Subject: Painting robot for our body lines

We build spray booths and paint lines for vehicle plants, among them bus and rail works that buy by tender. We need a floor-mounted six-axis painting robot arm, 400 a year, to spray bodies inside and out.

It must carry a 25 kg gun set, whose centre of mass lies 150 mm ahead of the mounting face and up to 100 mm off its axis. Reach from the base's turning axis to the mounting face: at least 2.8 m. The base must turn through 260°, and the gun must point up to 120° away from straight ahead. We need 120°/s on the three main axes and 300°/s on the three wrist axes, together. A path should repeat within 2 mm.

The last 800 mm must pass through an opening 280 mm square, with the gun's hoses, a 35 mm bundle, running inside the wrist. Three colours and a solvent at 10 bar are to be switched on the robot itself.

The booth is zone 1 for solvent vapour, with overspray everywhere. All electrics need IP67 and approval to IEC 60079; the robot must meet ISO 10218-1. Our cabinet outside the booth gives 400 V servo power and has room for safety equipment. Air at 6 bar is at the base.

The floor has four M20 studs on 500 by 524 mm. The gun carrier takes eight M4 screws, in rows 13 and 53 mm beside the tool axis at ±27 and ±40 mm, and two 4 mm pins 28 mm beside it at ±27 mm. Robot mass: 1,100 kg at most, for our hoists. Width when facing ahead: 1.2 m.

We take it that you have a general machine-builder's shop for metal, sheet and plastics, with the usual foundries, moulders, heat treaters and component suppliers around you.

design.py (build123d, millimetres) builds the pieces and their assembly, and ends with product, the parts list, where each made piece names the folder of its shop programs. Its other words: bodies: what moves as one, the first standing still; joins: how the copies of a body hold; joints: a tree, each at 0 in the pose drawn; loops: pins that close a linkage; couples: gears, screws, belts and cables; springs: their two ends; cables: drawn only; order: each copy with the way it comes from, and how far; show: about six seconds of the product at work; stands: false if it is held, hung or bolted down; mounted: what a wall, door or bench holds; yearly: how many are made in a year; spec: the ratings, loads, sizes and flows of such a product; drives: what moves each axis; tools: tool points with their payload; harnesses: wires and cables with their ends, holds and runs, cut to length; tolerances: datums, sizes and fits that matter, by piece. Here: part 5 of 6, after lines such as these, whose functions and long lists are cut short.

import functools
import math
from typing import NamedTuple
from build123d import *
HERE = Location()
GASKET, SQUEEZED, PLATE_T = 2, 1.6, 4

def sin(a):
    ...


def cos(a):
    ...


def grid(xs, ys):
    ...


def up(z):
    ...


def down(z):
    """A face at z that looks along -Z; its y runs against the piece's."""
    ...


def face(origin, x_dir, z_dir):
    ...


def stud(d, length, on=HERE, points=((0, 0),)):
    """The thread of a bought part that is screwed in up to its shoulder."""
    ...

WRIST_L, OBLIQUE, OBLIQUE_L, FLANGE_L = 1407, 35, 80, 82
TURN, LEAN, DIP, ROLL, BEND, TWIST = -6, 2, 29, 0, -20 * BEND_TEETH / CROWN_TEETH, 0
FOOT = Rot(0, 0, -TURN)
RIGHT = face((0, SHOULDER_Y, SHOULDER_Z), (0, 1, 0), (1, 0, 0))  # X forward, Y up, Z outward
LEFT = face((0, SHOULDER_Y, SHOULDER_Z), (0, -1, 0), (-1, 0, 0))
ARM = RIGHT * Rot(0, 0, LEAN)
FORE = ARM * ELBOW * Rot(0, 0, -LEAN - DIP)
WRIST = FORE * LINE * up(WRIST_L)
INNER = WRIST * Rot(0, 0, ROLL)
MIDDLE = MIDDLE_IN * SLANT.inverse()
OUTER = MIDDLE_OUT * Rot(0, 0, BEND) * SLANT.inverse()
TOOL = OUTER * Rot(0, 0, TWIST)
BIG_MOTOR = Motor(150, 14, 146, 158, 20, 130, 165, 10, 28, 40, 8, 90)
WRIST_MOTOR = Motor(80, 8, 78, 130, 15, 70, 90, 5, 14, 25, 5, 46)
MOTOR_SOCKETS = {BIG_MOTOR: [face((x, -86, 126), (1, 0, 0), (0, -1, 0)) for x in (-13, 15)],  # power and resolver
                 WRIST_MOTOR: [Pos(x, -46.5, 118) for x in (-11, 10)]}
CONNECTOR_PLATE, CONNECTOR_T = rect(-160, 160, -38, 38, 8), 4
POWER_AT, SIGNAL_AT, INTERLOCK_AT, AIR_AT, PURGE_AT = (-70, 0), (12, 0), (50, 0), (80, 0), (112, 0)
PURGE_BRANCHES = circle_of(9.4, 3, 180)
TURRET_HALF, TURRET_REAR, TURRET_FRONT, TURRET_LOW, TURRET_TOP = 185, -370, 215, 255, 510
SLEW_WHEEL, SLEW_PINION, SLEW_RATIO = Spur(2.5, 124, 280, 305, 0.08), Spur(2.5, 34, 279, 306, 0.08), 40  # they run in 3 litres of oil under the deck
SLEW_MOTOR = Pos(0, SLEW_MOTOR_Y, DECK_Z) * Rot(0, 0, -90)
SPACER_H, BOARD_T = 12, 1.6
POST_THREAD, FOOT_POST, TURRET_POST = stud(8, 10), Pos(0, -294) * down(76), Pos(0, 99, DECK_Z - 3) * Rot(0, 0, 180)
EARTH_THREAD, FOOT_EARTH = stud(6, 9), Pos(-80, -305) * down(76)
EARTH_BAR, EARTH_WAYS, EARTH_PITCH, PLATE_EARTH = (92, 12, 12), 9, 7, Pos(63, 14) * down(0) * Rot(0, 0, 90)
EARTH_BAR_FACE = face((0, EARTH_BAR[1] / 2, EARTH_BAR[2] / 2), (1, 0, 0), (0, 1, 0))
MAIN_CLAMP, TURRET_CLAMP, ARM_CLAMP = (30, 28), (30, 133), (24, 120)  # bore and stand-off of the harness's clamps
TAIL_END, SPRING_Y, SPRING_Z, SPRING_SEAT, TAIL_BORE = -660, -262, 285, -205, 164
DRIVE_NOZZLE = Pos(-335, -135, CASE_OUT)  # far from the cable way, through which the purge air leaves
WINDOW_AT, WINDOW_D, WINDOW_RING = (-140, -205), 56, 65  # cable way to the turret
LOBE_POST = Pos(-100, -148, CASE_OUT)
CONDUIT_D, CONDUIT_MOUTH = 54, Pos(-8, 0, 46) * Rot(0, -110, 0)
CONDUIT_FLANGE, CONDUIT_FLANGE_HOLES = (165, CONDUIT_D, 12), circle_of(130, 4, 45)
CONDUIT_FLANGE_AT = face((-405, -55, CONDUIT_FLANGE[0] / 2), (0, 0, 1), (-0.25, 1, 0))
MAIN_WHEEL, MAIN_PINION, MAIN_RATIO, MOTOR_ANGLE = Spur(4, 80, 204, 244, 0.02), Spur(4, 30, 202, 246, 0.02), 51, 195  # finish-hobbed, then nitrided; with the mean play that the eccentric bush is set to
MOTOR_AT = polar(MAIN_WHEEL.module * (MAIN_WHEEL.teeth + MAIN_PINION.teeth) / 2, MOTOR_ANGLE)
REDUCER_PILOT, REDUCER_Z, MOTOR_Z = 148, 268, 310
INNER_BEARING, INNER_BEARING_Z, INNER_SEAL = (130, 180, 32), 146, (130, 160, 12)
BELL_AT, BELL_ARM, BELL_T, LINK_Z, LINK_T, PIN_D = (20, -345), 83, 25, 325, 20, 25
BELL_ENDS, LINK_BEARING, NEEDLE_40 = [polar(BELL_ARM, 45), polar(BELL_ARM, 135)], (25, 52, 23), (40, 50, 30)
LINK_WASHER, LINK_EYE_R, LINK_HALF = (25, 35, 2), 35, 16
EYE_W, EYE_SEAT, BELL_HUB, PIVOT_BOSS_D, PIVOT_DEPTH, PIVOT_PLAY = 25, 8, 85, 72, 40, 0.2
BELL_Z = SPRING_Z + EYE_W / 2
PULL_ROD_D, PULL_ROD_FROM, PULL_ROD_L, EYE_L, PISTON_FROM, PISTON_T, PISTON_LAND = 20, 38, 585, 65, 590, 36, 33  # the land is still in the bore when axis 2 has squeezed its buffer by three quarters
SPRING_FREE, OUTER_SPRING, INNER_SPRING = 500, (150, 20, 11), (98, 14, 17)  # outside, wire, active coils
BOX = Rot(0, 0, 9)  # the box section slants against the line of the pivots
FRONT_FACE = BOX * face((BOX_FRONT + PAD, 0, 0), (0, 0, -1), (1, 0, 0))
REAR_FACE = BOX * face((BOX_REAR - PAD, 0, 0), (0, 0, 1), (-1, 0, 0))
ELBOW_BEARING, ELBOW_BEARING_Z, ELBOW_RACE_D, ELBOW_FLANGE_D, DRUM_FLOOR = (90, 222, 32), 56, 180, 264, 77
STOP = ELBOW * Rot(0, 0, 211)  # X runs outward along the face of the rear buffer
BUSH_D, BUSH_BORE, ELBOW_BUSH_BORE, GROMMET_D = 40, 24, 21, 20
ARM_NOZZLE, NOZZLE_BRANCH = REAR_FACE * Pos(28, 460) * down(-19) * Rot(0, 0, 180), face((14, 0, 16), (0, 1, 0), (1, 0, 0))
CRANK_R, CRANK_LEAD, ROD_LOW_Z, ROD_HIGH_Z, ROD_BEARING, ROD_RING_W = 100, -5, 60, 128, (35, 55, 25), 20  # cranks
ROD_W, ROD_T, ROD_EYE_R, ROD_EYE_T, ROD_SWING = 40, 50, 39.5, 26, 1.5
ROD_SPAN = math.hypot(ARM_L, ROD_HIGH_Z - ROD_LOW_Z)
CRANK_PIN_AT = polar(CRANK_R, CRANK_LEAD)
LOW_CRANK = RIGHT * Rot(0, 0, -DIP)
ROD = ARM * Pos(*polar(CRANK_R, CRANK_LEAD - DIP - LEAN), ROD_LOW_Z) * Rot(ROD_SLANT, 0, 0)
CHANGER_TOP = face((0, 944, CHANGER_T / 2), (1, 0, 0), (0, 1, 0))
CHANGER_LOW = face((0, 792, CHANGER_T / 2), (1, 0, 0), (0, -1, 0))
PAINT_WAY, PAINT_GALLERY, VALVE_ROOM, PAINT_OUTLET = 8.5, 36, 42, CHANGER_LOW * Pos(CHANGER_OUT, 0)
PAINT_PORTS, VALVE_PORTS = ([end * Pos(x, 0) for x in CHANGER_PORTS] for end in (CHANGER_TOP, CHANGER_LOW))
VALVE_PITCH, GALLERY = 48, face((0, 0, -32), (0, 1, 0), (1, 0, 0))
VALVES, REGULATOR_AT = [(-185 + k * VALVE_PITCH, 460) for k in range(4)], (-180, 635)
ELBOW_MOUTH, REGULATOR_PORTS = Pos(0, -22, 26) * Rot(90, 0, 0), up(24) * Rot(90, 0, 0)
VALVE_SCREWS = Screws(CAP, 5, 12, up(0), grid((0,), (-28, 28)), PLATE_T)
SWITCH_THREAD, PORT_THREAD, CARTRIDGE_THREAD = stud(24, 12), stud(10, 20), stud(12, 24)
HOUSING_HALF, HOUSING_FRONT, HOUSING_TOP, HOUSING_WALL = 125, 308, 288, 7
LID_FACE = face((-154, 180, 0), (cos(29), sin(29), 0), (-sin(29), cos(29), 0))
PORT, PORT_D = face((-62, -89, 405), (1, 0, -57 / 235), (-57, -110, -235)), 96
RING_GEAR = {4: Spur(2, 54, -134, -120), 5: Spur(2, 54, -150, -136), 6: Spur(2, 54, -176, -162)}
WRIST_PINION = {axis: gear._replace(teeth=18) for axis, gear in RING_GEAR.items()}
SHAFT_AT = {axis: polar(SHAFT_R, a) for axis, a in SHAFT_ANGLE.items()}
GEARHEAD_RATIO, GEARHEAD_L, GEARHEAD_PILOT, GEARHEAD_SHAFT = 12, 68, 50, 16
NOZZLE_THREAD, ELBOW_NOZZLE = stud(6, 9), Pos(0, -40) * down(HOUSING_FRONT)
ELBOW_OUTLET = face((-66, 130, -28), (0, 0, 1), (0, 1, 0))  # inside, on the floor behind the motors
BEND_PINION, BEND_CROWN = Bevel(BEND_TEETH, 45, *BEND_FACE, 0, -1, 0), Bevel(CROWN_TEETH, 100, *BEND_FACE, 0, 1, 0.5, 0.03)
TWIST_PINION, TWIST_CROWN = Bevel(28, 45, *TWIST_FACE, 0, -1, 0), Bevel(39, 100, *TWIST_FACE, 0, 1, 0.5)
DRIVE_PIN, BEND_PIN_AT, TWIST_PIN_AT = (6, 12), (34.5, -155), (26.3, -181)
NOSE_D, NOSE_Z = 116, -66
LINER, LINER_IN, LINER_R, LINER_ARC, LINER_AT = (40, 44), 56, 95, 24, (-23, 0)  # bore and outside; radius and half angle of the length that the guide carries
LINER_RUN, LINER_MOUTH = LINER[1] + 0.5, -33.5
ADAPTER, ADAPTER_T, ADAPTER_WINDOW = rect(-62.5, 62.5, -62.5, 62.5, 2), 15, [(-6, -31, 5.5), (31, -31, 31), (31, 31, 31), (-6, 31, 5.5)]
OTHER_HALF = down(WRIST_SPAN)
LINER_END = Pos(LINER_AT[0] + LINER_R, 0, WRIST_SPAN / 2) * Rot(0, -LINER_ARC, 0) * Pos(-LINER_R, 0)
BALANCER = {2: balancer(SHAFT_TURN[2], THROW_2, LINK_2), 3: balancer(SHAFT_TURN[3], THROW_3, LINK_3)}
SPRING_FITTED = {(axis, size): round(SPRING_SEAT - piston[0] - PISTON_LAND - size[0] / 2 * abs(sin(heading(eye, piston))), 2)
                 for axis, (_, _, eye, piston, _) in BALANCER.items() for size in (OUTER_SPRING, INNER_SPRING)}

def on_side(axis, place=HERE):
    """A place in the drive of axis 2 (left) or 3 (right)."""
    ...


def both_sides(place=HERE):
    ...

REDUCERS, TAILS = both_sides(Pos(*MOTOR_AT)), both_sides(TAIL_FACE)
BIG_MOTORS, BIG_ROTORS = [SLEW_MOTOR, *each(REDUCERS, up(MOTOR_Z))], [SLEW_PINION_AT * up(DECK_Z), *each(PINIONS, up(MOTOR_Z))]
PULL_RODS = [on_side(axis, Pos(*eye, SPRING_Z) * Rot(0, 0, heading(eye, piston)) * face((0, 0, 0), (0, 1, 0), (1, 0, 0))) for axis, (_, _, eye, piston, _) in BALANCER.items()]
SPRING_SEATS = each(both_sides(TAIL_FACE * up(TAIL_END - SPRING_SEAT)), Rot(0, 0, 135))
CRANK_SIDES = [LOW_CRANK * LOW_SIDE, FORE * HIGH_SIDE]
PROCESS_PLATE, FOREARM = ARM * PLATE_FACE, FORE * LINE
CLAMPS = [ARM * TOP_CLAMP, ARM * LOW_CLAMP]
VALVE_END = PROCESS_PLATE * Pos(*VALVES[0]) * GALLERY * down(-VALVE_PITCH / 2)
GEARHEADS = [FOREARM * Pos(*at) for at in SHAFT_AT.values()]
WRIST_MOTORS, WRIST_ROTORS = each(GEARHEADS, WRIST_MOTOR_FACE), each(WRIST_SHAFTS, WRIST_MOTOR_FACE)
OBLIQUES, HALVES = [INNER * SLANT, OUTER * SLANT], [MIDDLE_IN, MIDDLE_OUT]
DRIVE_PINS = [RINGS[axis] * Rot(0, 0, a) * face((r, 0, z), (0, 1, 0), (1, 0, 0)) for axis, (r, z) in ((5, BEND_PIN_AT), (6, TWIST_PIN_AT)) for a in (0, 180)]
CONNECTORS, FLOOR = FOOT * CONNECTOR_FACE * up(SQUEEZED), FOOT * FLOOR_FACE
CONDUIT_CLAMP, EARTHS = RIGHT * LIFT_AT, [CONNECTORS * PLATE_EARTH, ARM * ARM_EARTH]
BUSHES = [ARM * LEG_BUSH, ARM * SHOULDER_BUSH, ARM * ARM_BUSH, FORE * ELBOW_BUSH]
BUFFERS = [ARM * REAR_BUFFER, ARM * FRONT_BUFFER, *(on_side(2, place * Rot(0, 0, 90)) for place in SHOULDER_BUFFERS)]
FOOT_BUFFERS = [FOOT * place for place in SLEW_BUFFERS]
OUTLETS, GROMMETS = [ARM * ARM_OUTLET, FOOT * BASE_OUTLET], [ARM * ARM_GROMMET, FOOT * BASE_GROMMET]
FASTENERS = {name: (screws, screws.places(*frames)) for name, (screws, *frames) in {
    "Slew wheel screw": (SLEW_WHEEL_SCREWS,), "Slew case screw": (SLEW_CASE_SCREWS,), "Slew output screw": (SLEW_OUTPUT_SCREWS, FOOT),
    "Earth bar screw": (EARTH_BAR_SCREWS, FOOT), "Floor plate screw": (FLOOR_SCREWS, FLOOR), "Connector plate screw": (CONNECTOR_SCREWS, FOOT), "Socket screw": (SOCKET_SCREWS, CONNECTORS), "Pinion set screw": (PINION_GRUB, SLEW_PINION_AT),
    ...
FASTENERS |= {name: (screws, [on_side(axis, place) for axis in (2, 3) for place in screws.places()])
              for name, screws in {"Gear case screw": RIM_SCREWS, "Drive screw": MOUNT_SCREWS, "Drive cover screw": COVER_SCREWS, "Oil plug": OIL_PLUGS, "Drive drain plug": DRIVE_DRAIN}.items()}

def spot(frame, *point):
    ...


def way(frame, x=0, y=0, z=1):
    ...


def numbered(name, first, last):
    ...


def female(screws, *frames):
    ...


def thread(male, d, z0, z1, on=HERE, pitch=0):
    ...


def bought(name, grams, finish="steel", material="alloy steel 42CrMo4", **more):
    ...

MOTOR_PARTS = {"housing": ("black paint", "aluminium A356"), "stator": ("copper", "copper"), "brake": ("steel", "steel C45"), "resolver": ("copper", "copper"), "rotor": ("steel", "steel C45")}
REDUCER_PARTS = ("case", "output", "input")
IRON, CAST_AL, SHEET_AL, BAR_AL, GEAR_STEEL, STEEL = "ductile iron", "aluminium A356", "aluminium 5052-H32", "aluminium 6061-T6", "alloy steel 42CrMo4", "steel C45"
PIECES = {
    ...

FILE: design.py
    **{name: bought(f"gas-tight line bushing {BUSH_D}, potted on a bundle of {bore}, IP67", 30, "black rubber", "rubber FKM") for name, bore in (("Cable bush", BUSH_BORE), ("Elbow cable bush", ELBOW_BUSH_BORE))},
    "Valve end plug": bought("push-in blanking plug 6", 2, "nickel", "brass C360"),
    "Lead grommet": bought(f"sealing cable grommet {GROMMET_D} x 4", 8, "black rubber", "rubber NBR"),
    "Elbow fitting": bought("stainless swivel elbow M10 x 20 for 8 mm hose", 60, "stainless steel", "stainless steel 316", threads=thread(True, 10, 0, -PORT_THREAD.length)),
    "Valve fitting": bought("push-in fitting M10 for 6 mm hose", 18, "stainless steel", "stainless steel 316", threads=thread(True, 10, 0, -8)),
    "Outlet fitting": bought("stainless fitting M10 x 20 for 6 mm hose", 22, "stainless steel", "stainless steel 316", threads=thread(True, 10, 0, -PORT_THREAD.length)),
    "Colour valve": bought("air-piloted cartridge paint valve M12, spring-closed, PTFE seals", 55, "stainless steel", "stainless steel 316", threads=thread(True, 12, 0, -CARTRIDGE_THREAD.length)),
    "Air valve": bought("stacking 3/2 solenoid air valve 24 V 4 W", 380, "aluminium", BAR_AL, threads=female(VALVE_SCREWS) + female(stud(10, 8, up(-PLATE_T)))),
    "Paint regulator": bought("paint pressure regulator with locking knob, for 6 mm hose", 480, "stainless steel", "stainless steel 316"),
    **{name: bought(f"purge outlet for the {side} of a wall, with relief valve, pressure switch (0.5 to 25 mbar) and flow switch, dry contacts", 130, "grey plastic", "PA6", threads=thread(True, 24, 0, -SWITCH_THREAD.length))
       for name, side in (("Pressure switch", "outside"), ("Elbow pressure switch", "inside"))},
    "Arm nozzle": bought("blow nozzle M6 with 1.5 mm restrictor and branch, for 6 mm hose", 20, "nickel", "brass C360", threads=thread(True, 6, 0, -NOZZLE_THREAD.length)),
    **{f"{name} nozzle": bought(f"blow nozzle M6 with {d} mm restrictor, for 6 mm hose", 16, "nickel", "brass C360", threads=thread(True, 6, 0, -NOZZLE_THREAD.length)) for name, d in (("Purge", 1), ("Drive", 2))},
    "Spacer": bought("hexagon spacer M3 x 12, male-female", 2, "brass", "brass C360", threads=thread(True, 3, 0, -4) + thread(False, 3, SPACER_H, SPACER_H - 7)),
    **{f"{name} cable clamp": bought(f"hinged rubber-lined cable clamp {size[0]} on an M8 stand-off", grams, "zinc steel", STEEL, threads=thread(True, 8, 0, -POST_THREAD.length))
       for name, size, grams in (("Main", MAIN_CLAMP, 55), ("Turret", TURRET_CLAMP, 175), ("Arm", ARM_CLAMP, 160))},
    "Power socket": bought("heavy-duty socket size 16B with flange seal, 40 poles and earth, 500 V 16 A", 260, "grey paint", "aluminium A380"),
    "Signal socket": bought("M23 panel socket, 12 poles, M25 x 1.5", 70, "nickel", "brass C360", threads=thread(True, 25, 0, -14, pitch=1.5)),
    "Signal socket nut": bought("lock nut M25 x 1.5", 12, "nickel", "brass C360", threads=thread(False, 25, -CONNECTOR_T, -CONNECTOR_T - 5, pitch=1.5)),
    "Interlock socket": bought("M12 panel socket, 12 poles, for intrinsically safe circuits", 20, "nickel", "brass C360", threads=thread(True, 12, 0, -14, pitch=1)),
    "Interlock socket nut": bought("lock nut M12 x 1", 5, "nickel", "brass C360", threads=thread(False, 12, -CONNECTOR_T, -CONNECTOR_T - 5, pitch=1)),
    "Air inlet": bought("bulkhead air coupling M16 x 1.5", 45, "nickel", "brass C360", threads=thread(True, 16, 0, -14, pitch=1.5)),
    "Purge inlet": bought("bulkhead air coupling M16 x 1.5 with three outlets for 6 mm hose", 48, "nickel", "brass C360", threads=thread(True, 16, 0, -14, pitch=1.5)),
    "Inlet nut": bought("lock nut M16 x 1.5", 7, "nickel", "brass C360", threads=thread(False, 16, -CONNECTOR_T, -CONNECTOR_T - 5, pitch=1.5)),
}
PIECES["Pull rod"]["threads"] = thread(True, 20, 0, 35, pitch=1.5) + thread(True, 20, PULL_ROD_L, PULL_ROD_L - 70)

BODIES, JOINS = {"foot": []}, []
BUSH_COPIES = numbered("Cable bush", 1, 2) + numbered("Elbow cable bush", 1, 2)


def on(body, *names):
    """Notes which body carries these copies."""
    BODIES.setdefault(body, []).extend(names)
    return list(names)


def pressed(body, name, host, how="press"):
    # Dowels, seals and grommets grip by their own oversize and are drawn at the hole's size; bearing rings on seats of their nominal size are a push fit with retaining compound
    JOINS.append([name, host, how])
    return on(body, name)


def dowel_pair(body, name, k, host):
    return [copy for dowel in numbered(name, 2 * k - 1, 2 * k) for copy in pressed(body, dowel, host)]


def put(names, frame=None, travel=0, *path):
    """A step: from along the frame's Z (against it if travel is negative), or by moves in that frame."""
    if frame is None:
        return {"put": names}
    if path:
        return {"put": names, "path": [way(frame, *move) for move in ([(0, 0, travel)] if travel else []) + list(path)]}
    return {"put": names, "from": way(frame, 0, 0, math.copysign(1, travel)), "travel": abs(travel)}


def group(name, *steps):
    return {"group": name, "steps": list(steps)}


def screw(body, name, which=1, of=1, travel=0, *path):
    """The step for one of so many like sets of these screws."""
    # Screws and plugs go in with sealing threadlocker, and the metal joints of the oil and purge rooms get liquid sealant; neither is drawn
    screws, places = FASTENERS[name]
    count = len(places) // of
    return put(on(body, *numbered(name, (which - 1) * count + 1, which * count)), places[(which - 1) * count], travel or screws.length + screws.sunk + 5, *path)


def motor_parts(name, k, body, axis):
    return [copy for part in MOTOR_PARTS for copy in on(f"motor {axis}" if part == "rotor" else body, f"{name} {part}-{k}")]


def reducer_parts(name, k, *bodies):
    return [copy for part, body in zip(REDUCER_PARTS, bodies) for copy in on(body, f"{name} {part}-{k}")]


def rings(name, k, inner, outer, words=("inner", "outer"), how="press"):
    """A bearing between (body, piece) inside and (body, piece) outside."""
    return [copy for word, (body, host) in zip(words, (inner, outer)) for copy in pressed(body, f"{name} {word}-{k}", host, how)]


def thin_rings(name, k, inner, outer):
    """Thin rings would take the size of a tight seat, so they are bonded."""
    return rings(name, k, inner, outer, how="glue")


def stand_steps():
    """The foot lies on a trestle, so that its underside can be reached."""
    return [
        put(on("foot", "Foot-1")),
        *(step for k, place in enumerate(FOOT_BUFFERS, 1) for step in (put(on("foot", f"Slew buffer-{k}"), place, 20), screw("foot", "Slew buffer screw", k, 2))),
        group("cable tube", put(pressed("foot", "Cable tube-1", "Foot-1")), put(on("foot", "Cable tube O-ring-1"), HERE, 180)),
        put(pressed("foot", "Lead grommet-2", "Foot-1") + on("foot", "Pressure switch-2"), HERE, 20),
        put(["@cable tube"], HERE, 40), put(on("foot", "Main cable clamp-1", "Earth bar-1"), HERE, -20), screw("foot", "Earth bar screw"),
        group("connectors", put(on("foot", "Connector plate-1")), put(on("foot", "Power socket-1", "Signal socket-1", "Interlock socket-1", "Air inlet-1", "Purge inlet-1"), CONNECTORS, 20), screw("foot", "Socket screw", travel=35),
              put(on("foot", "Signal socket nut-1", "Interlock socket nut-1", "Inlet nut-1", "Inlet nut-2", "Earth stud-1"), CONNECTORS, -20)),
        put(on("foot", "Connector gasket-1"), CONNECTORS, 10), put(["@connectors"], CONNECTORS, 30), screw("foot", "Connector plate screw"),
        group("slew gear", put(reducer_parts("Slew reducer", 1, "turret", "foot", "slew wheel")), put(on("slew wheel", "Slew wheel-1"), HERE, 20), screw("slew wheel", "Slew wheel screw", travel=40)),
        group("turret", put(on("turret", "Turret-1")), put(on("turret", "Turret cable clamp-1"), HERE, 14, (0, -99, 0), (0, 0, 240)), put(pressed("turret", "Cable tube seal-1", "Turret-1"), HERE, -80),
              screw("turret", "Deck plug", travel=90), put(["@slew gear"], HERE, -120), screw("turret", "Slew drain plug"), screw("turret", "Slew filler plug", travel=210), screw("turret", "Slew case screw", travel=120), screw("turret", "Turret plug"), screw("turret", "Roof plug")),
        put(["@turret"], HERE, 180), screw("foot", "Slew output screw"),
        group("slew motor", put(motor_parts("Main motor", 1, "turret", 1)), put(on("motor 1", "Slew pinion-1"), HERE, -40), screw("motor 1", "Pinion set screw", travel=70)),
        put(on("turret", *numbered("Spacer", 1, 4)), HERE, 240), put(on("turret", "Measuring board-1"), HERE, 40, (-60, 0, 0), (0, 0, 200)), screw("turret", "Board screw", 1, 2, 230),
        put(["@slew motor"], HERE, 300), screw("turret", "Motor screw", 1, 3, 250)]


def drive_steps(axis):
    """The drive of axis 2 or 3 with its balancer, built on the bench."""
    k, hand, job, shaft = (1, "Left", "Shoulder", "arm") if axis == 2 else (2, "Right", "Elbow", "crank")
    side, pull, tail = on_side(axis), PULL_RODS[k - 1], TAILS[k - 1]
    housing, cheek, lever, taper = f"{hand} drive housing-1", f"{hand} cheek-1", f"{hand} bell crank-1", ("cone", "cup")
    link, bell, rod, pinion = (f"{body} {axis}" for body in ("link", "bell crank", "pull rod", "pinion"))
    eyes = ((2 * k - 1, shaft), (2 * k, bell))
    return [
        group(f"shaft {axis}", put(on(shaft, f"Main shaft-{k}")), put(on(shaft, f"Main wheel-{k}"), side, 100), screw(shaft, "Wheel screw", k, 2, 100),
              put(rings("Inner bearing", k, (shaft, f"Main shaft-{k}"), ("turret", cheek), taper), side, -65)),
        group(bell, put(on(bell, lever)), put(pressed(bell, f"Bell crank bearing-{2 * k - 1}", lever), side, -35), put(pressed(bell, f"Bell crank bearing-{2 * k}", lever), side, 35),
              put(on(rod, f"Pull rod eye-{k}") + on(bell, f"Pull rod ball-{k}"), side, -30), put(on(bell, f"Eye pin-{k}"), side, -50), screw(bell, "Eye pin screw", k, 6)),
        group(link, put(on(link, f"{job} balancer link-1")),
              *(put(on(body, f"Link bearing inner-{n}") + pressed(link, f"Link bearing outer-{n}", f"{job} balancer link-1"), side, 25) for n, body in eyes)),
        group(f"bearing cap {axis}", put(on("turret", f"Bearing cap-{k}")), put(pressed("turret", f"Outer shaft seal-{k}", f"Bearing cap-{k}"), side, 20)),
        group(f"reducer {axis}", put(reducer_parts("Reducer", k, "turret", pinion, f"motor {axis}")), put(on(pinion, f"Pinion dowel-{k}"), side, -20),
              put(on(pinion, f"Main pinion-{k}"), side, -30), screw(pinion, "Pinion screw", k, 2)),
        group(f"end cap {axis}", put(on("turret", f"End cap-{k}")), put(on("turret", f"End cap O-ring-{k}"), tail, -10)),
        group(f"drive {axis}", put(on("turret", housing)), put(pressed("turret", f"Bell crank pin-{k}", housing), side, 150), put(on("turret", f"Eccentric bush-{k}", f"Drive nozzle-{k}"), side, 160),
              put(rings("Outer bearing", k, (shaft, f"Main shaft-{k}"), ("turret", housing), taper), side, -95),
              put([f"@shaft {axis}"], side, -120),
              put([c for name in numbered("Gear case dowel", 2 * k - 1, 2 * k) for c in pressed("turret", name, housing)], side, -60),
              put(on("turret", cheek), side, -115), screw("turret", "Gear case screw", k, 2), screw("turret", "Oil plug", k, 2), screw("turret", "Drive drain plug", k, 2),
              put(pressed("turret", f"Inner shaft seal-{k}", cheek), side, -30), put(on("turret", f"Preload shim-{k}"), side, 130),
              put([f"@bearing cap {axis}"], side, 135), screw("turret", "Bearing cap screw", k, 2, 150),
              put([f"@reducer {axis}"], side, 215), screw("turret", "Reducer screw", k, 2, 160),  # the teeth's play is set before these are tightened
              put(motor_parts("Main motor", axis, "turret", axis), side, 140), screw("turret", "Motor screw", axis, 3, 190),
              put(on(shaft, f"{job} balancer crank-1"), side, 110), screw(shaft, "Balancer crank screw" if axis == 2 else "Elbow balancer screw", travel=125),
              put(dowel_pair(shaft, "Balancer dowel", k, f"Main shaft-{k}"), side, 130),
              put([f"@{bell}"], side, 140), put(on("turret", f"Bell crank washer-{k}"), side, 30), screw("turret", "Bell crank screw", k, 2, 50),
              put([c for n, body in eyes for c in on(body, f"Link washer-{n}")], side, 85), put([f"@{link}"], side, 0, (0, 6, 0), (0, 0, 85)),
              *(step for n, body in eyes for step in (put(on(body, f"Eye pin-{n + 2}"), side, 110), screw(body, "Eye pin screw", n + 2, 6, 110))),
              # The springs go in at their free length. A ring press on four studs in the end cap's threads pushes the piston home, and its nut goes on and off unloaded through the ring; drawn as fitted
              put(on(rod, f"Pull rod-{k}"), pull, 620), put(on(rod, f"Piston lock nut-{k}"), pull, 150), put(on("turret", f"{job} outer spring-1", f"{job} inner spring-1"), tail, 460),
              put(on(rod, f"Spring piston-{k}"), pull, 130), put(on(rod, f"Piston nut-{k}"), pull, 110),
              put([f"@end cap {axis}"], tail, 15), put(on("turret", f"Cap ring-{k}"), tail, 10), screw("turret", "End cap screw", k, 2), screw("turret", "End cap plug", k, 2),
              put(on("turret", f"Cable way O-ring-{k}"), side, -60),
              *(step for n in (3, 4) if axis == 2 for step in (put(on("turret", f"Buffer-{n}"), side, -60), screw("turret", "Buffer screw", n, 4, 62, (70 * (-1) ** n, 0, 0))))),
        put([c for name in numbered("Drive dowel", 2 * k - 1, 2 * k) for c in pressed("turret", name, "Turret-1")], side, 20)]


def crank_plate_steps(k, body, crank, *way_in):
    side = CRANK_SIDES[k - 1]
    return [put(pressed(body, f"Crank pin-{k}", crank), side, 50, *way_in), put(on(body, f"Crank plate-{k}"), side, 20, *way_in), screw(body, "Crank plate screw", k, 2, 35, *way_in),
            put(dowel_pair(body, "Crank plate dowel", k, crank), side, 36, *way_in)]


def arm_steps():
    """The arm and the right drive are joined on trestles, and are hoisted on together."""
    swung = ROD * Rot(ROD_SWING, 0, 0)  # the rod goes up the tunnel askew, and swings onto both cranks
    return [
        group("rod", put(on("rod", "Elbow rod-1")), *(put([c for copy in numbered(name, 1, 2) for c in pressed("rod", copy, "Elbow rod-1", how)], ROD, 30) for name, how in (("Rod bearing", "press"), ("Rod snap ring", "snap")))),
        group("elbow pin", put(pressed("arm", "Elbow pin-1", "Vertical arm-1")), put(rings("Ear bearing", 1, ("arm", "Elbow pin-1"), ("forearm", "Elbow housing-1")), FORE, 65)),
        group("arm", put(on("arm", "Vertical arm-1")), put(on("forearm", "Elbow bearing inner-1") + on("arm", "Elbow bearing outer-1"), ARM, 120), screw("arm", "Elbow ring screw", travel=115),
              put(on("forearm", "Elbow housing-1"), ARM, -14, (0, 400, 0)), put(pressed("forearm", "Ear dowel-1", "Elbow bearing inner-1"), ARM, 130),
              put(on("forearm", "Upper crank-1"), ARM, 85), screw("forearm", "Ear screw", travel=135),
              put(["@elbow pin"], FORE, -70), put(on("forearm", "Elbow cap-1"), FORE, -15), screw("forearm", "Elbow cap screw"),  # the anvil reaches the post through the bores of crank and right ear
              put(rings("Fork bearing", 1, ("crank", "Lower crank-1"), ("arm", "Vertical arm-1")), ARM, 40), put(on("crank", "Lower crank-1"), ARM, -37, (0, -300, 0)),
              put(on("arm", "Stop bracket-1"), ARM * STOP, 0, (30, 0, 0)), screw("arm", "Bracket screw"), screw("arm", "Spare stop screw"), screw("arm", "Blanking screw"),
              put(on("arm", "Buffer-1"), BUFFERS[0], 20), screw("arm", "Buffer screw", 1, 4), put(on("arm", "Buffer-2"), BUFFERS[1], 40), screw("arm", "Buffer screw", 2, 4),
              *(put(pressed("arm", copy, "Vertical arm-1"), bush, 20) for copy, bush in zip(BUSH_COPIES[:3], BUSHES)),
              put(["@drive 3"], RIGHT, 60), put(on("crank", *numbered("Lower crank screw", 1, 12)), ARM, -112, (0, -300, 0)), put(dowel_pair("crank", "Hub dowel", 2, "Main shaft-2"), ARM, -105, (0, -300, 0)),
              {**put(["@rod"], swung, 0, (0, -1400, 0)), "turn": {"at": spot(ROD, 0, ROD_SPAN / 2), "axis": way(ROD, 1, 0, 0), "angle": ROD_SWING}},
              *crank_plate_steps(2, "forearm", "Upper crank-1"), *crank_plate_steps(1, "crank", "Lower crank-1", (150, 250, 0)),
              put(on("arm", "Crank hood-1"), ARM, 0, (160, 0, 0)), put(on("arm", "Hood strap-1"), ARM, 0, (20, 0, 0)), screw("arm", "Hood front screw"),
              put(on("arm", "Rear crank hood-1"), ARM, 0, (-160, 0, 0)), put(on("arm", "Hood strap-2"), ARM, 0, (-20, 0, 0)), screw("arm", "Hood rear screw")),
        put(["@arm"], ARM, 50, (0, 600, 0)), screw("turret", "Drive screw", 2, 2),
        put(dowel_pair("arm", "Hub dowel", 1, "Main shaft-1"), ARM, 110, (150, -400, 0)),
        put(on("arm", "Leg ring-1"), ARM, 100, (150, -400, 0)), put(on("arm", *numbered("Leg screw", 1, 12)), ARM, 102, (150, -400, 0))]


def forearm_steps():
    drives = [step for k, axis in enumerate(SHAFT_AT, 1) for step in (
        put(reducer_parts("Gearhead", k, "forearm", f"shaft {axis}", f"motor {axis}"), FOREARM, -50), screw("forearm", "Gearhead screw", k, 3, 60),
        put(motor_parts("Wrist motor", k, "forearm", axis), FOREARM, -30), screw("forearm", "Wrist motor screw", k, 3, 160))]
    shafts = [step for k, (axis, job) in enumerate(((4, "Roll"), (5, "Bend"), (6, "Twist")), 1) for step in (  # one at a time, each turned until its splines engage
        group(f"shaft {axis}", put(on(f"shaft {axis}", f"Wrist shaft-{k}")), put(pressed(f"shaft {axis}", f"{job} pinion-1", f"Wrist shaft-{k}", "weld"), WRIST, 20),
              put(pressed(f"shaft {axis}", f"Shaft coupling-{k}", f"Wrist shaft-{k}", "weld"), WRIST, -20),
              put(rings("Shaft bearing", k, (f"shaft {axis}", f"{job} pinion-1"), ("forearm", "Forearm tube-1")), WRIST, -900)), put([f"@shaft {axis}"], WRIST, 980))]
    return [
        put(on("arm", "Drum cover-1"), ARM, 15), screw("arm", "Drum screw"),
        put(pressed("forearm", BUSH_COPIES[3], "Elbow housing-1"), BUSHES[3], 20), put(on("forearm", "Elbow pressure switch-1"), FORE * ELBOW_OUTLET, 150),
        group("wrist drives", put(on("forearm", "Motor plate-1")), put(on("forearm", "Purge nozzle-1"), FOREARM, -15), *drives),
        put(["@wrist drives"], FOREARM, 220), put(on("forearm", "Forearm tube-1"), FOREARM, 40),
        screw("forearm", "Forearm screw", 1, 2, 41, (-150, 0, 0)), screw("forearm", "Forearm screw", 2, 2, 41, (150, 0, 0)), *shafts,
        put(pressed("forearm", "Port grommet-1", "Forearm tube-1"), FOREARM * PORT, 20), {"put": pressed("forearm", "Hose tube-1", "Forearm tube-1"), "in_place": "threaded"},
        put(pressed("forearm", "Twist sleeve seal-1", "Forearm tube-1"), FOREARM, 90),
        put([c for name in numbered("Wrist dowel", 1, 2) for c in pressed("forearm", name, "Forearm tube-1")], FOREARM, 15)]


def oblique_steps(k, body, hub):
    """One oblique joint, built on its housing."""
    axis, out = HALVES[k - 1], (100 * sin(OBLIQUE), 0, 100 * cos(OBLIQUE))
    return [
        group(f"hub {k}", put(on("middle", hub)), put(thin_rings("Idler bearing", k, (f"idler {k}", f"Idler gear-{k}"), ("middle", hub)), axis, -25),
              put(thin_rings("Wrist bearing", k + 1, ("middle", hub), (body, f"Coupling gear-{k}")), axis, 15)),
        put([f"@hub {k}"], axis, 40), put(on(f"idler {k}", f"Idler shim-{k}"), axis, 30), put(on(body, f"Coupling gear-{k}"), axis, 30), screw(body, "Coupling gear screw", k, 2, 40),
        group(f"half {k}", put(on("middle", f"Middle wrist half-{k}")), put(pressed("middle", f"Wrist seal-{k}", f"Middle wrist half-{k}"), axis, -10)),
        put([f"@half {k}"], axis, 30), screw("middle", "Web screw", k, 2, 44, out), put(on(f"idler {k}", f"Idler gear-{k}"), axis, 32.2, out)]


def wrist_steps():
    pins = lambda body, first, host: [put(pressed(body, f"Drive pin-{k}", host), DRIVE_PINS[k - 1], 14, (0, -60, 0)) for k in (first, first + 1)]
    return [
        group("roll gear", put(on("roll", "Roll gear-1")), put(on("roll", "Bend sleeve needles-1"), WRIST, -25),
              put(thin_rings("Wrist bearing", 1, ("roll", "Roll gear-1"), ("forearm", "Wrist flange-1")), WRIST, 15)),
        group("inner housing", put(on("roll", "Inner wrist housing-1")), put(rings("Bend bearing", 1, ("bend sleeve", "Bend sleeve-1"), ("roll", "Inner wrist housing-1")), WRIST, -20)),
        group("bend sleeve", put(on("bend sleeve", "Bend sleeve-1")), put(pressed("bend sleeve", "Twist sleeve needles-1", "Bend sleeve-1"), WRIST, -25), put(on("bend sleeve", "Bend shim-1"), WRIST, -95),
              put(rings("Twist bearing", 1, ("twist sleeve", "Twist sleeve-1"), ("bend sleeve", "Bend sleeve-1")), WRIST, 20)),
        *(group(body, put(on(body, host)), put(pressed(body, f"Liner bush-{k}", host, "glue"), frame, 40), put(on(body, shim), frame, -travel))
          for k, (body, host, shim, frame, travel) in enumerate((("twist sleeve", "Twist sleeve-1", "Twist shim-1", WRIST, 165), ("tool", "Output gear-1", "Output shim-1", OUTER, 15)), 1)),
        group("outer wrist", put(on("outer", "Outer wrist housing-1")), put(thin_rings("Flange bearing", 1, ("tool", "Output gear-1"), ("outer", "Outer wrist housing-1")), OUTER, -15),
              put(on("outer", "Nose ring-1"), OUTER, -10), screw("outer", "Nose screw"), put(["@tool"], OUTER, 130),
              put(on("tool", "Tool flange-1"), OUTER, -15), screw("tool", "Tool flange screw"), *oblique_steps(2, "outer", "Wrist hub-1")),
        group("wrist", put(on("forearm", "Wrist flange-1")), put([c for name in numbered("Pinion bearing", 1, 3) for c in pressed("forearm", name, "Wrist flange-1")], WRIST, -15),
              put(["@roll gear"], WRIST, 50), put(on("forearm", "Wrist collar-1"), WRIST, 15), screw("forearm", "Collar screw"),
              put(["@inner housing"], WRIST, 20), screw("roll", "Roll screw", travel=160), put(["@bend sleeve"], WRIST, 220), put(["@twist sleeve"], WRIST, 250),
              put(on("ring 5", "Bend ring gear-1"), WRIST, -75), *pins("ring 5", 1, "Bend ring gear-1"),
              put(on("ring 6", "Twist ring gear-1"), WRIST, -45), *pins("ring 6", 3, "Twist ring gear-1"),
              *oblique_steps(1, "roll", "Bend hub gear-1"), put(on("middle", "Liner guide-1"), MIDDLE, 20),
              put([c for name in numbered("Splice dowel", 1, 2) for c in pressed("middle", name, "Middle wrist half-1")], MIDDLE, 20),
              put(["@outer wrist"], MIDDLE, 30), *(screw("middle", "Splice screw", k, 4) for k in range(1, 5)),
              {"put": pressed("middle", "Wrist liner-1", "Liner guide-1"), "in_place": "threaded"}),
        put(["@wrist"], WRIST, 110), screw("forearm", "Wrist screw", 1, 2, 40, (0, 200, 0)), screw("forearm", "Wrist screw", 2, 2, 40, (0, -200, 0)),
        put(pressed("tool", "Adapter dowel-1", "Tool flange-1"), TOOL, -15), put(on("tool", "Adapter plate-1"), TOOL, -15), screw("tool", "Adapter screw"),
        put(dowel_pair("tool", "Gun pin", 1, "Adapter plate-1"), TOOL, -15), *(screw(body, "Grease plug", k, 6) for k, body in enumerate(("forearm", "forearm", "roll", "roll", "middle", "middle"), 1))]


def process_steps():
    """What the vertical arm carries for painting."""
    rear, front = ARM * REAR_FACE, ARM * FRONT_FACE
    return [
        group("changer", put(on("arm", "Colour changer-1")), put(on("arm", "Outlet fitting-1", *numbered("Colour valve", 1, 4)), PROCESS_PLATE * CHANGER_LOW, 60),
              put(on("arm", *numbered("Elbow fitting", 1, 4)), PROCESS_PLATE * CHANGER_TOP, 25), screw("arm", "Gallery plug", 1, 2), screw("arm", "Gallery plug", 2, 2)),
        group("process plate", put(on("arm", "Side plate-1")), put(["@changer"], PROCESS_PLATE, 10), screw("arm", "Changer screw"), put(on("arm", "Paint regulator-1"), PROCESS_PLATE, 10), screw("arm", "Regulator screw", travel=60),
              *(put(on("arm", valve), PROCESS_PLATE, -10) for valve in numbered("Air valve", 1, 4)), screw("arm", "Valve screw"), put(on("arm", *numbered("Valve fitting", 1, 4)), PROCESS_PLATE, 20),
              put(pressed("arm", "Valve end plug-1", "Air valve-1"), VALVE_END, 15)),
        put(on("arm", "Side gasket-1"), PROCESS_PLATE, 10), put(["@process plate"], PROCESS_PLATE, 80), screw("arm", "Side plate screw"),
        put(on("arm", "Earth stud-2", "Arm nozzle-1"), EARTHS[1], 30, (-30, 0, 0), (0, 0, 310)), put(pressed("arm", "Lead grommet-1", "Vertical arm-1") + on("arm", "Pressure switch-1"), ARM, 15),
        group("front plate", put(on("arm", "Front plate-1")), put(on("arm", "Warning plate-1", "Rating plate-1"), front, 10), put(on("arm", *numbered("Plate rivet", 1, 8)), front, 15),
              put(pressed("arm", "Lamp window-1", "Front plate-1", "glue") + on("arm", *numbered("Spacer", 5, 8)), front, -10),
              put(on("arm", "Process board-1"), front, -10), screw("arm", "Board screw", 2, 2)),
        put(on("arm", "Front gasket-1"), front, 10), put(["@front plate"], front, 60), screw("arm", "Front plate screw"),
        put(on("arm", "Sensor cover-1"), ARM, 50), screw("arm", "Sensor cover screw"),
        put(on("arm", "Rear gasket-1"), rear, 10), put(on("arm", "Rear plate-1"), rear, 10), screw("arm", "Rear plate screw"),
        group("hose box", put(on("arm", "Hose box-1")), put(on("arm", "Hose box plate-1"), rear, -10), screw("arm", "Box plate screw")),
        put(["@hose box"], rear, 10), screw("arm", "Hose box screw"), screw("arm", "Hose box plug"),
        *(step for k, clamp in enumerate(CLAMPS, 1) for step in (put(on("arm", f"Hose clamp-{k}"), clamp, 10), screw("arm", "Clamp screw", k, 2))),
        {"put": pressed("arm", "Guide hose-1", "Hose clamp-1", "clamp"), "in_place": "threaded"}, screw("arm", "Pinch screw", 1, 2), screw("arm", "Pinch screw", 2, 2)]  # bent by hand and pushed into both clamps


def cover_steps():
    lid = FORE * LID_FACE
    return [
        put(on("forearm", "Elbow lid gasket-1"), lid, 10), put(on("forearm", "Elbow lid-1"), lid, 10), screw("forearm", "Elbow lid screw"),
        *(step for k, (hand, side) in enumerate(zip(("Left", "Right"), both_sides()), 1) for step in (
            put(on("turret", f"Drive cover gasket-{k}"), side, 100), put(on("turret", f"{hand} drive cover-1"), side, 100), screw("turret", "Drive cover screw", k, 2))),
        group("turret lid", put(on("turret", "Turret lid-1")), put(on("turret", "Turret lid O-ring-1"), HERE, -10)), put(["@turret lid"], HERE, 60), screw("turret", "Turret lid screw"),
        put(on("foot", "Floor gasket-1"), FLOOR, 20), put(on("foot", "Floor plate-1"), FLOOR, 20), screw("foot", "Floor plate screw"),
        put(on("turret", "Motor cover gasket-1"), HERE, 60), put(on("turret", "Motor cover-1"), HERE, 60), screw("turret", "Motor cover screw"),
        put(on("turret", "Eye bolt-1", "Conduit clamp-1"), HERE, 30),
        put(on("foot", "Conduit flange-1"), HERE, 0, (-100, 0, 0))]  # as shipped it hangs on the conduit and is not fixed to the foot


ORDER = [*stand_steps(), *drive_steps(2), put(["@drive 2"], LEFT, 80), screw("turret", "Drive screw", 1, 2), put(on("turret", "Arm cable clamp-1"), LEFT, 150),
         *drive_steps(3), *arm_steps(), *forearm_steps(), *wrist_steps(), *process_steps(), *cover_steps()]


def hinge(name, on_body, moves, frame, **more):
    return {"name": name, "type": "hinge", "on": on_body, "moves": moves, "at": spot(frame), "axis": way(frame), **more}


def pin_loop(a, b, frame):
    return {"between": [a, b], "at": spot(frame), "axis": way(frame)}


def couple(follows, drive, ratio, follower, driver, **more):
    return {"follows": follows, "drive": drive, "ratio": ratio, "between": [follower, driver], **more}


def drive(axis, motor_name, k, rated, peak, speed, **more):
    return {"joint": f"axis {axis}", "by": [f"{motor_name} stator-{k}", f"{motor_name} rotor-{k}"], "rated": rated, "peak": peak, "speed": speed, "brake": True, **more}


JOINTS = [
    hinge("axis 1", "foot", "turret", up(TURRET_LOW - 30), range=[-150 - TURN, 150 - TURN]),
    hinge("slew wheel", "turret", "slew wheel", up(TURRET_LOW)), hinge("motor 1", "turret", "motor 1", SLEW_MOTOR),
    hinge("axis 2", "turret", "arm", RIGHT * up(-INNER_BEARING_Z - 16), range=[-90 - LEAN, 70 - LEAN]),
    hinge("axis 3", "arm", "forearm", FORE * up(ELBOW_BEARING_Z + 10), range=[-70 + LEAN + DIP, 80 + LEAN + DIP]),
    hinge("crank", "turret", "crank", RIGHT * up(INNER_BEARING_Z + 16)), hinge("rod", "crank", "rod", LOW_CRANK * Pos(*CRANK_PIN_AT, ROD_LOW_Z)),
    hinge("axis 4", "forearm", "roll", WRIST * up(-92)), hinge("axis 5", "roll", "middle", HALVES[0] * up(12)),
    hinge("outer", "middle", "outer", HALVES[1] * up(12)), hinge("axis 6", "outer", "tool", OUTER * up(NOSE_Z + 4), range=[-460, 460]),
    hinge("bend sleeve", "roll", "bend sleeve", WRIST * up(-79)), hinge("twist sleeve", "roll", "twist sleeve", WRIST * up(-50)),  # the twist sleeve's bearings are in the bend sleeve
    hinge("idler 1", "roll", "idler 1", HALVES[0]), hinge("idler 2", "outer", "idler 2", HALVES[1]),
    hinge("ring 5", "forearm", "ring 5", WRIST * up(BEND_PIN_AT[1])), hinge("ring 6", "forearm", "ring 6", WRIST * up(TWIST_PIN_AT[1]))]
LOOPS = [pin_loop("rod", "forearm", FORE * Pos(*CRANK_PIN_AT, ROD_HIGH_Z)), pin_loop("ring 5", "bend sleeve", DRIVE_PINS[0] * up(2)), pin_loop("ring 6", "twist sleeve", DRIVE_PINS[2] * up(2)),
         pin_loop("idler 1", "middle", HALVES[0]), pin_loop("idler 2", "middle", HALVES[1])]
COUPLES = [
    couple("slew wheel", "axis 1", -SLEW_RATIO, "Slew reducer input-1", "Slew reducer output-1", unit=True),
    couple("motor 1", "slew wheel", -SLEW_WHEEL.teeth / SLEW_PINION.teeth, "Slew pinion-1", "Slew wheel-1"),
    couple("outer", "axis 5", 1, "Coupling gear-2", "Coupling gear-1", planet=True),
    couple("bend sleeve", "axis 5", BEND_CROWN.teeth / BEND_PINION.teeth, "Bend sleeve-1", "Bend hub gear-1"),
    couple("idler 2", "axis 6", TWIST_PINION.teeth / TWIST_CROWN.teeth, "Idler gear-2", "Output gear-1"),
    couple("idler 1", "idler 2", -1, "Idler gear-1", "Idler gear-2"),
    couple("twist sleeve", "idler 1", TWIST_CROWN.teeth / TWIST_PINION.teeth, "Twist sleeve-1", "Idler gear-1")]
SPRINGS = []

for k, (axis, shaft, joint, job, s) in enumerate(((2, "arm", "axis 2", "Shoulder", -1), (3, "crank", "crank", "Elbow", 1)), 1):
    crank_pin, link_pin, eye, piston, _ = BALANCER[axis]
    JOINTS += [hinge(f"pinion {axis}", "turret", f"pinion {axis}", RIGHT * Pos(*MOTOR_AT, s * REDUCER_Z)), hinge(f"motor {axis}", "turret", f"motor {axis}", RIGHT * Pos(*MOTOR_AT, s * MOTOR_Z)),
               hinge(f"link {axis}", shaft, f"link {axis}", RIGHT * Pos(*crank_pin, s * (LINK_Z + LINK_WASHER[2] + LINK_BEARING[2] / 2))),
               hinge(f"bell crank {axis}", "turret", f"bell crank {axis}", RIGHT * Pos(*BELL_AT, s * (BELL_Z + BELL_HUB / 2))),
               hinge(f"pull rod {axis}", f"bell crank {axis}", f"pull rod {axis}", RIGHT * Pos(*eye, s * SPRING_Z))]
    LOOPS += [pin_loop(f"link {axis}", f"bell crank {axis}", RIGHT * Pos(*link_pin, s * (LINK_Z + LINK_WASHER[2] + LINK_BEARING[2] / 2))),
              {**pin_loop("turret", f"pull rod {axis}", RIGHT * Pos(*piston, s * SPRING_Z)), "type": "slot", "along": [0, 1, 0]}]  # the piston's narrow land in its greased bore
    COUPLES += [couple(f"pinion {axis}", joint, -MAIN_WHEEL.teeth / MAIN_PINION.teeth, f"Main pinion-{k}", f"Main wheel-{k}"),
                couple(f"motor {axis}", f"pinion {axis}", MAIN_RATIO, f"Reducer input-{k}", f"Reducer output-{k}", unit=True)]
    SPRINGS += [{"copy": f"{job} {coil} spring-1", "from": ["turret", spot(SPRING_SEATS[k - 1])], "to": [f"pull rod {axis}", spot(SPRING_SEATS[k - 1], 0, 0, SPRING_FITTED[axis, size])]}
                for coil, size in (("outer", OUTER_SPRING), ("inner", INNER_SPRING))]
for k, (axis, job, joint, gear) in enumerate(((4, "Roll", "axis 4", "Roll gear-1"), (5, "Bend", "ring 5", "Bend ring gear-1"), (6, "Twist", "ring 6", "Twist ring gear-1")), 1):
    JOINTS += [hinge(f"shaft {axis}", "forearm", f"shaft {axis}", GEARHEADS[k - 1] * up(HOUSING_FRONT)), hinge(f"motor {axis}", "forearm", f"motor {axis}", GEARHEADS[k - 1] * up(HOUSING_FRONT - GEARHEAD_L))]
    COUPLES += [couple(f"shaft {axis}", joint, -RING_GEAR[axis].teeth / WRIST_PINION[axis].teeth, f"{job} pinion-1", gear),
                couple(f"motor {axis}", f"shaft {axis}", GEARHEAD_RATIO, f"Gearhead input-{k}", f"Gearhead output-{k}", unit=True)]

# ---------------------------------------------------------------- wiring
# The drives, the brake outputs and the stop circuit are in the cabinet; its floor cables end at the foot's sockets.
# 400 V from the six drives, power socket: main motors 9 A each on 2.5 mm2, wrist motors 2.4 A each on 0.5 mm2. They are loose fine-stranded wires inside the earthed castings; the resolver and bus cables are screened.
# Axis 1 twists the harness by 417 degrees a metre and axis 2 by 350. The wires bear 900 and more; the cables that pass axis 1 bear 500, and those that pass axis 2 bear 425.
# 24 V brake outputs, power socket: 1 A and 0.4 A, two wires to each motor.
# 24 V 0.3 A and RS-485, signal socket: measuring board, fused at 0.75 A, which excites and reads the six resolvers and watches the motors' PTC chain, on screened twisted pairs.
# 24 V 0.9 A and RS-485, signal socket: process board, fused at 1.5 A, which drives the four air valves: three colours and the flushing solvent.
# Intrinsically safe inputs of the cabinet's purge unit, interlock socket: the pressure and the flow contact at each of the three outlets, on blue cables of their own.
# The cabinet feeds nothing else in the robot until all six have been closed for the purge time, and cuts all when a room loses its pressure.
# Earth: from the power socket's leading earth contact to a bar on the foot's bare iron, and from a terminal each to the six motors, the connector plate and the vertical arm.
# Air at 6 bar, purge inlet: three rooms, parted by the potted bushes, each with its own nozzle and outlet. Drives, turret and foot 2 x 220 l/min; vertical arm 130; elbow housing 60.
# Air at 6 bar, air inlet: the four air valves.
PAIR_COLOURS = ("white", "brown", "green", "yellow", "grey", "pink", "blue", "red", "black")
EARTHED = ["power.PE", "earth 1.1", "earth 2.1", *(f"motor {axis}.4" for axis in range(1, 7))]


def resolver_pins(axis):
    """Exciter, sine, cosine and PTC as pairs, then the screen's drain wire. Three resolvers share an exciter; the six PTCs lie in series."""
    return {1: f"EXC{(axis + 2) // 3}", 6: "GND", 2: f"SIN{axis}", 7: "GND", 3: f"COS{axis}", 8: "GND", 4: f"PTC{axis}", 9: f"PTC{axis + 1}" if axis < 6 else "GND", 5: "GND"}


def end(copy, by, frame, **more):
    return {"on": copy, "by": by, "at": spot(frame), "out": way(frame), "row": way(frame, 1, 0, 0), **more}


def through(frame, *points):
    return [spot(frame, *p) for p in points]


def in_drive(axis, *points):
    return [spot(on_side(axis, Pos(*p))) for p in points]


def motor_ends(axis):
    size, name, k, frames, plug = (BIG_MOTOR, "Main", axis, BIG_MOTORS, "Mega-Fit 2x3") if axis < 4 else (WRIST_MOTOR, "Wrist", axis - 3, WRIST_MOTORS, "Mini-Fit 2x3")
    power, resolver = (frames[k - 1] * socket for socket in MOTOR_SOCKETS[size])
    return {f"motor {axis}": end(f"{name} motor housing-{k}", plug, power, keyed="numbered"), f"resolver {axis}": end(f"{name} motor housing-{k}", "Micro-Fit 2x5", resolver, keyed="numbered"),
            f"channel {axis}": {"board": "Measuring board-1", "ref": f"J{axis + 1}", "keyed": "numbered"}}


def motor_wires(axis):
    mm2, amps, brake_mm2, brake = (2.5, 9, 1.5, 1) if axis < 4 else (0.5, 2.4, 0.5, 0.4)
    phases = [(f"{phase}{axis}", pin, f"{mm2} mm2 {colour} flex 600 V", amps) for pin, (phase, colour) in enumerate(zip("UVW", ("black", "brown", "grey")), 1)]
    brakes = [(f"BRAKE{axis}", 5, f"{brake_mm2} mm2 red flex 600 V", brake), ("BRAKE 0V", 6, f"{brake_mm2} mm2 blue flex 600 V", brake)]
    return [[net, f"power.{5 * axis - 5 + k}", f"motor {axis}.{pin}", wire, a] for k, (net, pin, wire, a) in enumerate(phases + brakes, 1)]


def resolver_cables(axis):
    """Those of the wrist pass axis 2, and are two thin cables each."""
    nets = resolver_pins(axis)
    cables = [(5.6, list(nets))] if axis < 4 else [(4.7, (1, 6, 4, 9, 5)), (4.4, (2, 7, 3, 8))]
    return [{"kind": f"{len(pins)}x0.14 screened twisted-pair robot cable", "d": d, "from": f"channel {axis}", "to": f"resolver {axis}",
             "cores": [[nets[pin], str(pin), str(pin), colour, 0.04] for pin, colour in zip(pins, PAIR_COLOURS)]} for d, pins in cables]


def supply_wires(to, first, amps):
    return [[net, f"signal.{first + k}", f"{to}.{k + 1}", f"0.5 mm2 {colour} flex 600 V", amps] for k, (net, colour) in enumerate((("+24V", "red"), ("GND", "blue")))]


def bus_cable(to, first):
    return {"kind": "2x0.14 screened twisted-pair robot cable", "d": 4, "from": "signal", "to": to,
            "cores": [[net, str(first + k), str(k + 3), colour, 0.03] for k, (net, colour) in enumerate(zip(("BUS_A", "BUS_B"), PAIR_COLOURS))]}


def switch_cable(k):
    nets = [f"{contact}{k}{pole}" for contact, pole in grid(("PRESSURE", "FLOW"), "AB")]
    return {"kind": "4x0.14 blue robot cable", "d": 3.9, "from": "interlock", "to": f"switch {k}",
            "cores": [[net, str(4 * k - 4 + pin), str(pin), colour, 0.01] for pin, (net, colour) in enumerate(zip(nets, PAIR_COLOURS), 1)]}


def tied(*via):
    return {"via": list(via), "cover": "ties"}


def clamp_hold(copy, frame, size):
    return {"by": copy, "at": spot(frame, 0, 0, size[1]), "along": way(frame, 0, 1, 0)}


def bush_hold(copy, frame):
    return {"by": copy, "at": spot(frame, 0, 0, -3.5), "along": way(frame)}


BOXED = ARM * BOX
MAIN_HARNESS = {
    "name": "Manipulator", "after": "Pressure switch-1",
    "ends": {"power": end("Connector plate-1", "heavy-duty 40", CONNECTORS * Pos(*POWER_AT) * down(CONNECTOR_T - 14), drawn="Power socket-1", fitted_in_place=True),
             "signal": end("Connector plate-1", "M23 12", CONNECTORS * Pos(*SIGNAL_AT) * down(CONNECTOR_T - 14), drawn="Signal socket-1", fitted_in_place=True),
             "air": end("Air inlet-1", "fitting", CONNECTORS * Pos(*AIR_AT) * down(CONNECTOR_T - 14)),
             "interlock": end("Connector plate-1", "M12 12", CONNECTORS * Pos(*INTERLOCK_AT) * down(CONNECTOR_T - 14), drawn="Interlock socket-1", fitted_in_place=True),
             **{f"switch {k}": end(copy, "ferrule", outlet * face((-23, 0, 26), (0, 1, 0), (-1, 0, 0)), pitch=3.5)
                for k, (copy, outlet) in enumerate(zip((*numbered("Pressure switch", 1, 2), "Elbow pressure switch-1"), (*OUTLETS, FORE * ELBOW_OUTLET)), 1)},
             **{f"purge {axis}": end("Purge inlet-1", "fitting", CONNECTORS * Pos(*PURGE_AT) * Pos(*at) * down(CONNECTOR_T - 14)) for axis, at in enumerate(PURGE_BRANCHES, 2)},
             **{f"nozzle {axis}": end(f"Drive nozzle-{axis - 1}", "fitting", on_side(axis, DRIVE_NOZZLE * up(23))) for axis in (2, 3)},
             "valves": end("Air valve-4", "fitting", PROCESS_PLATE * Pos(*VALVES[3]) * GALLERY * up(VALVE_PITCH / 2)),
             "arm nozzle": end("Arm nozzle-1", "fitting", ARM * ARM_NOZZLE * up(23)), "branch": end("Arm nozzle-1", "fitting", ARM * ARM_NOZZLE * NOZZLE_BRANCH),
             "earth bar": end("Earth bar-1", "ferrule", FOOT * FOOT_EARTH * EARTH_BAR_FACE, pitch=EARTH_PITCH),
             "nozzle": end("Purge nozzle-1", "fitting", FOREARM * ELBOW_NOZZLE * up(23)),
             **{f"earth {k}": end(f"Earth stud-{k}", "ring M6", place * face((0, 0, 5), (0, 0, 1), (0, 1, 0)), after=after)
                for k, (place, after) in enumerate(zip(EARTHS, ("Connector gasket-1", "Pressure switch-1")), 1)},
             "measuring": {"board": "Measuring board-1", "ref": "J1"}, "process": {"board": "Process board-1", "ref": "J1"},
             **{name: plug for axis in range(1, 7) for name, plug in motor_ends(axis).items()}},
    "holds": {"foot": clamp_hold("Main cable clamp-1", FOOT * FOOT_POST, MAIN_CLAMP), "turret": clamp_hold("Turret cable clamp-1", TURRET_POST, TURRET_CLAMP),
              "board": {"at": [122, -95, 455], "along": [0, -1, 0]}, "slew": {"at": [-152, -87, 458], "along": [0, -1, 0]},
              **{f"drive {axis}": {"at": in_drive(axis, (*WINDOW_AT, 300))[0], "along": way(on_side(axis))} for axis in (2, 3)},
              "lobe": clamp_hold("Arm cable clamp-1", on_side(2, LOBE_POST), ARM_CLAMP),
              **{f"grommet {k}": bush_hold(f"Lead grommet-{k}", place) for k, place in enumerate(GROMMETS, 1)},
              **{name: bush_hold(copy, bush) for name, copy, bush in zip(("leg", "shoulder", "arm", "elbow"), BUSH_COPIES, BUSHES)}},
    "runs": [["power", 150, "foot"], ["signal", 140, "foot"], ["air", 170, "foot"], tied("earth bar", 160, spot(FOOT, -45, -360, 60), "foot"), ["earth 1", 190, "foot"], ["purge 4", 185, "foot"],
             ["interlock", 145, "foot"], ["purge 2", 185, "foot"], ["purge 3", 185, "foot"], ["interlock", 110, "grommet 2", 55, "switch 2"],
             ["shoulder", 910, *through(BOXED, (15, 400, -45), (10, 700, -10), (25, 870, 70)), "grommet 1", 55, "switch 1"],
             *([f"drive {axis}", 415, *in_drive(axis, (-150, -200, 390), (-240, -190, 425), (-325, -145, 385)), f"nozzle {axis}"] for axis in (2, 3)),
             {"via": ["foot", 840, *through(FOOT, (0, -110, 40), (0, 10, 50), (0, 0, 160), (0, 0, 320), (0, 5, 410), (0, 45, 462)), "turret"], "cover": "braid"},
             tied("turret", 425, [35, 165, 440], [100, 135, 415], [122, 30, 430], "board"), ["board", 130, "measuring"],
             *(["board", 135 + 25 * axis, [124, -150 - 15 * axis, 425 + 7 * axis], f"channel {axis}"] for axis in range(1, 7)),
             tied("turret", 428, [-35, 165, 440], [-100, 135, 415], [-135, 30, 430], "slew"), ["slew", 130, "motor 1"], ["slew", 163, "resolver 1"],
             *(tied("turret", 350, *in_drive(axis, (*WINDOW_AT, 70), (*WINDOW_AT, 200)), f"drive {axis}") for axis in (2, 3)),
             *(tied(f"drive {axis}", 260, *in_drive(axis, (-145, -228, 390), (-185, -245, 430)), f"{plug} {axis}") for axis in (2, 3) for plug in ("motor", "resolver")),
             ["drive 2", 130, "lobe"],
             {"via": ["lobe", 465, *in_drive(2, (-62, -55, 388), (-15, -12, 368), (0, 0, 300)), "leg"], "cover": "braid"},
             {"via": ["leg", 160, "shoulder"], "cover": "sleeve"}, {"via": ["arm", 345, "elbow"], "cover": "sleeve"},  # keeps overspray off the wires
             ["shoulder", 405, *through(BOXED, (0, 280, -75), (-28, 410, -125)), "valves"], ["shoulder", 520, *through(BOXED, (60, 300, -10), (130, 440, -10)), "process"],
             tied("shoulder", 955, *through(BOXED, (50, 400, -28), (140, 800, -28)), "arm"), ["shoulder", 395, *through(BOXED, (-10, 300, 5)), "earth 2"],
             ["shoulder", 400, *through(BOXED, (40, 330, 0), (35, 430, 20)), "arm nozzle"], ["branch", 645, *through(BOXED, (-10, 510, -25), (110, 800, -10)), "arm"],
             ["elbow", 195, *through(FORE, (-15, 185, -70), (-50, 170, -100)), "switch 3"], ["elbow", 360, *through(FOREARM, (-5, -35, 70)), "nozzle"],
             *(tied("elbow", length, f"{plug} {axis}") for axis, length in ((4, 220), (5, 190), (6, 145)) for plug in ("motor", "resolver"))],
    "wires": [*(wire for axis in range(1, 7) for wire in motor_wires(axis)), *supply_wires("measuring", 1, 0.3), *supply_wires("process", 5, 0.9),
              *(["PE", f"earth bar.{k}", to, f"{2.5 if k < 7 else 0.5} mm2 green-yellow flex 600 V"] for k, to in enumerate(EARTHED, 1))],
    "cables": [*(cable for axis in range(1, 7) for cable in resolver_cables(axis)), bus_cable("measuring", 3), bus_cable("process", 7), *map(switch_cable, (1, 2, 3)),
               *({"kind": "PU hose 6x4", "d": 6, "from": source, "to": to}
                 for source, to in (("purge 2", "nozzle 2"), ("purge 3", "nozzle 3"), ("purge 4", "arm nozzle"), ("branch", "nozzle"), ("air", "valves")))]}
VALVE_HARNESSES = [{
    "name": f"Valve {k}", "after": "Pressure switch-1",
    "ends": {"board": {"board": "Process board-1", "ref": f"J{k + 1}", "keyed": "numbered"}, "valve": end(f"Air valve-{k}", "JST XH 2", PROCESS_PLATE * Pos(*at) * down(-72), keyed="numbered")},
    "runs": [{"via": ["board", 120 + 45 * k, "valve"], "cover": "twisted"}],
    "wires": [["VIN", "board.1", "valve.1", "AWG22 red", 0.17], [f"VALVE{k}", "board.2", "valve.2", "AWG22 black", 0.17]]} for k, at in enumerate(VALVES, 1)]
PILOT_HOSES = [{
    "name": f"Pilot air {k}",
    "ends": {"valve": end(f"Valve fitting-{k}", "fitting", PROCESS_PLATE * Pos(*at, 23 - PLATE_T)), "changer": end(f"Colour valve-{k}", "fitting", PROCESS_PLATE * VALVE_PORTS[k - 1] * up(23))},
    "runs": [["valve", 345, *through(PROCESS_PLATE, (at[0], at[1] + 45, 48), (x, 635, z)), "changer"]],
    "cables": [{"kind": "white PU hose 6x4", "d": 6, "from": "valve", "to": "changer"}]} for k, (at, (x, z)) in enumerate(zip(VALVES, ((-148, 30), (-128, 30), (-97, 26), (-60, 26))), 1)]
PAINT_HOSE = {
    "name": "Paint",
    "ends": {"changer": end("Outlet fitting-1", "fitting", PROCESS_PLATE * PAINT_OUTLET * up(23)), "regulator": end("Paint regulator-1", "fitting", PROCESS_PLATE * Pos(*REGULATOR_AT) * REGULATOR_PORTS * down(-24))},
    "runs": [["changer", 130, "regulator"]],
    "cables": [{"kind": "white PTFE hose 6x4", "d": 6, "from": "changer", "to": "regulator"}]}
CONDUIT = [  # static-dissipative, and empty for the paint hoses: from its clamp to the wall flange, and on round the foot
    ["turret", spot(CONDUIT_CLAMP * CONDUIT_MOUTH), way(CONDUIT_CLAMP * CONDUIT_MOUTH)], ["turret", [130, -140, 725], [-0.3, -0.9, -0.35]], ["turret", [50, -410, 560], [0.1, -0.35, -0.93]],
    ["turret", [85, -425, 300], [-0.1, 0, -1]], ["foot", [-90, -375, 125], [-0.95, 0.2, -0.2]], ["foot", spot(CONDUIT_FLANGE_AT, 0, 0, CONDUIT_FLANGE[2] / 2), way(CONDUIT_FLANGE_AT)],
    ["foot", [-385, 115, 85], [0.45, 1, 0]], ["foot", [-10, 345, 85], [1, 0, 0]], ["foot", [350, 110, 85], [0.35, -1, 0]]]
LINER_ENDS = [[*([body, spot(housing, 0, 0, z), way(housing)] for z in (-LINER_IN, LINER_MOUTH - 5)), ["middle", spot(MIDDLE * half * LINER_END), way(MIDDLE * half * LINER_END)]]
              for body, housing, half in (("roll", INNER, HERE), ("outer", OUTER, OTHER_HALF))]

product = {
    "name": "Six-axis paint robot",
    "yearly": 400,
    "stands": False,
    "mounted": ["Foot-1"],
    "pieces": PIECES,
    "bodies": BODIES,
    "joins": [*JOINS, ["Guide hose-1", "Hose clamp-2", "clamp"]],
    "joints": JOINTS,
    "loops": LOOPS,
    "couples": COUPLES,
    "springs": SPRINGS,
    "drives": [drive(1, "Main motor", 1, 1750, 4800, 137), drive(2, "Main motor", 2, 1700, 4750, 137), drive(3, "Main motor", 3, 1700, 3000, 137, **{"with": "axis 2"}),
               drive(4, "Wrist motor", 1, 105, 250, 465), drive(5, "Wrist motor", 2, 135, 208, 350, **{"with": "axis 4"}), drive(6, "Wrist motor", 3, 60, 83, 535, **{"with": "axis 4"})],
    "tools": [{"on": "Adapter plate-1", "at": spot(TOOL, 0, 0, -FLANGE_L - ADAPTER_T), "payload_kg": 25}],
    "harnesses": [MAIN_HARNESS, *VALVE_HARNESSES, *PILOT_HOSES, PAINT_HOSE],
    "cables": [{"d": d, "finish": "black plastic", "through": stretch} for d, stretches in ((CONDUIT_D, (CONDUIT[:6], CONDUIT[5:])), (LINER[1], LINER_ENDS)) for stretch in stretches],
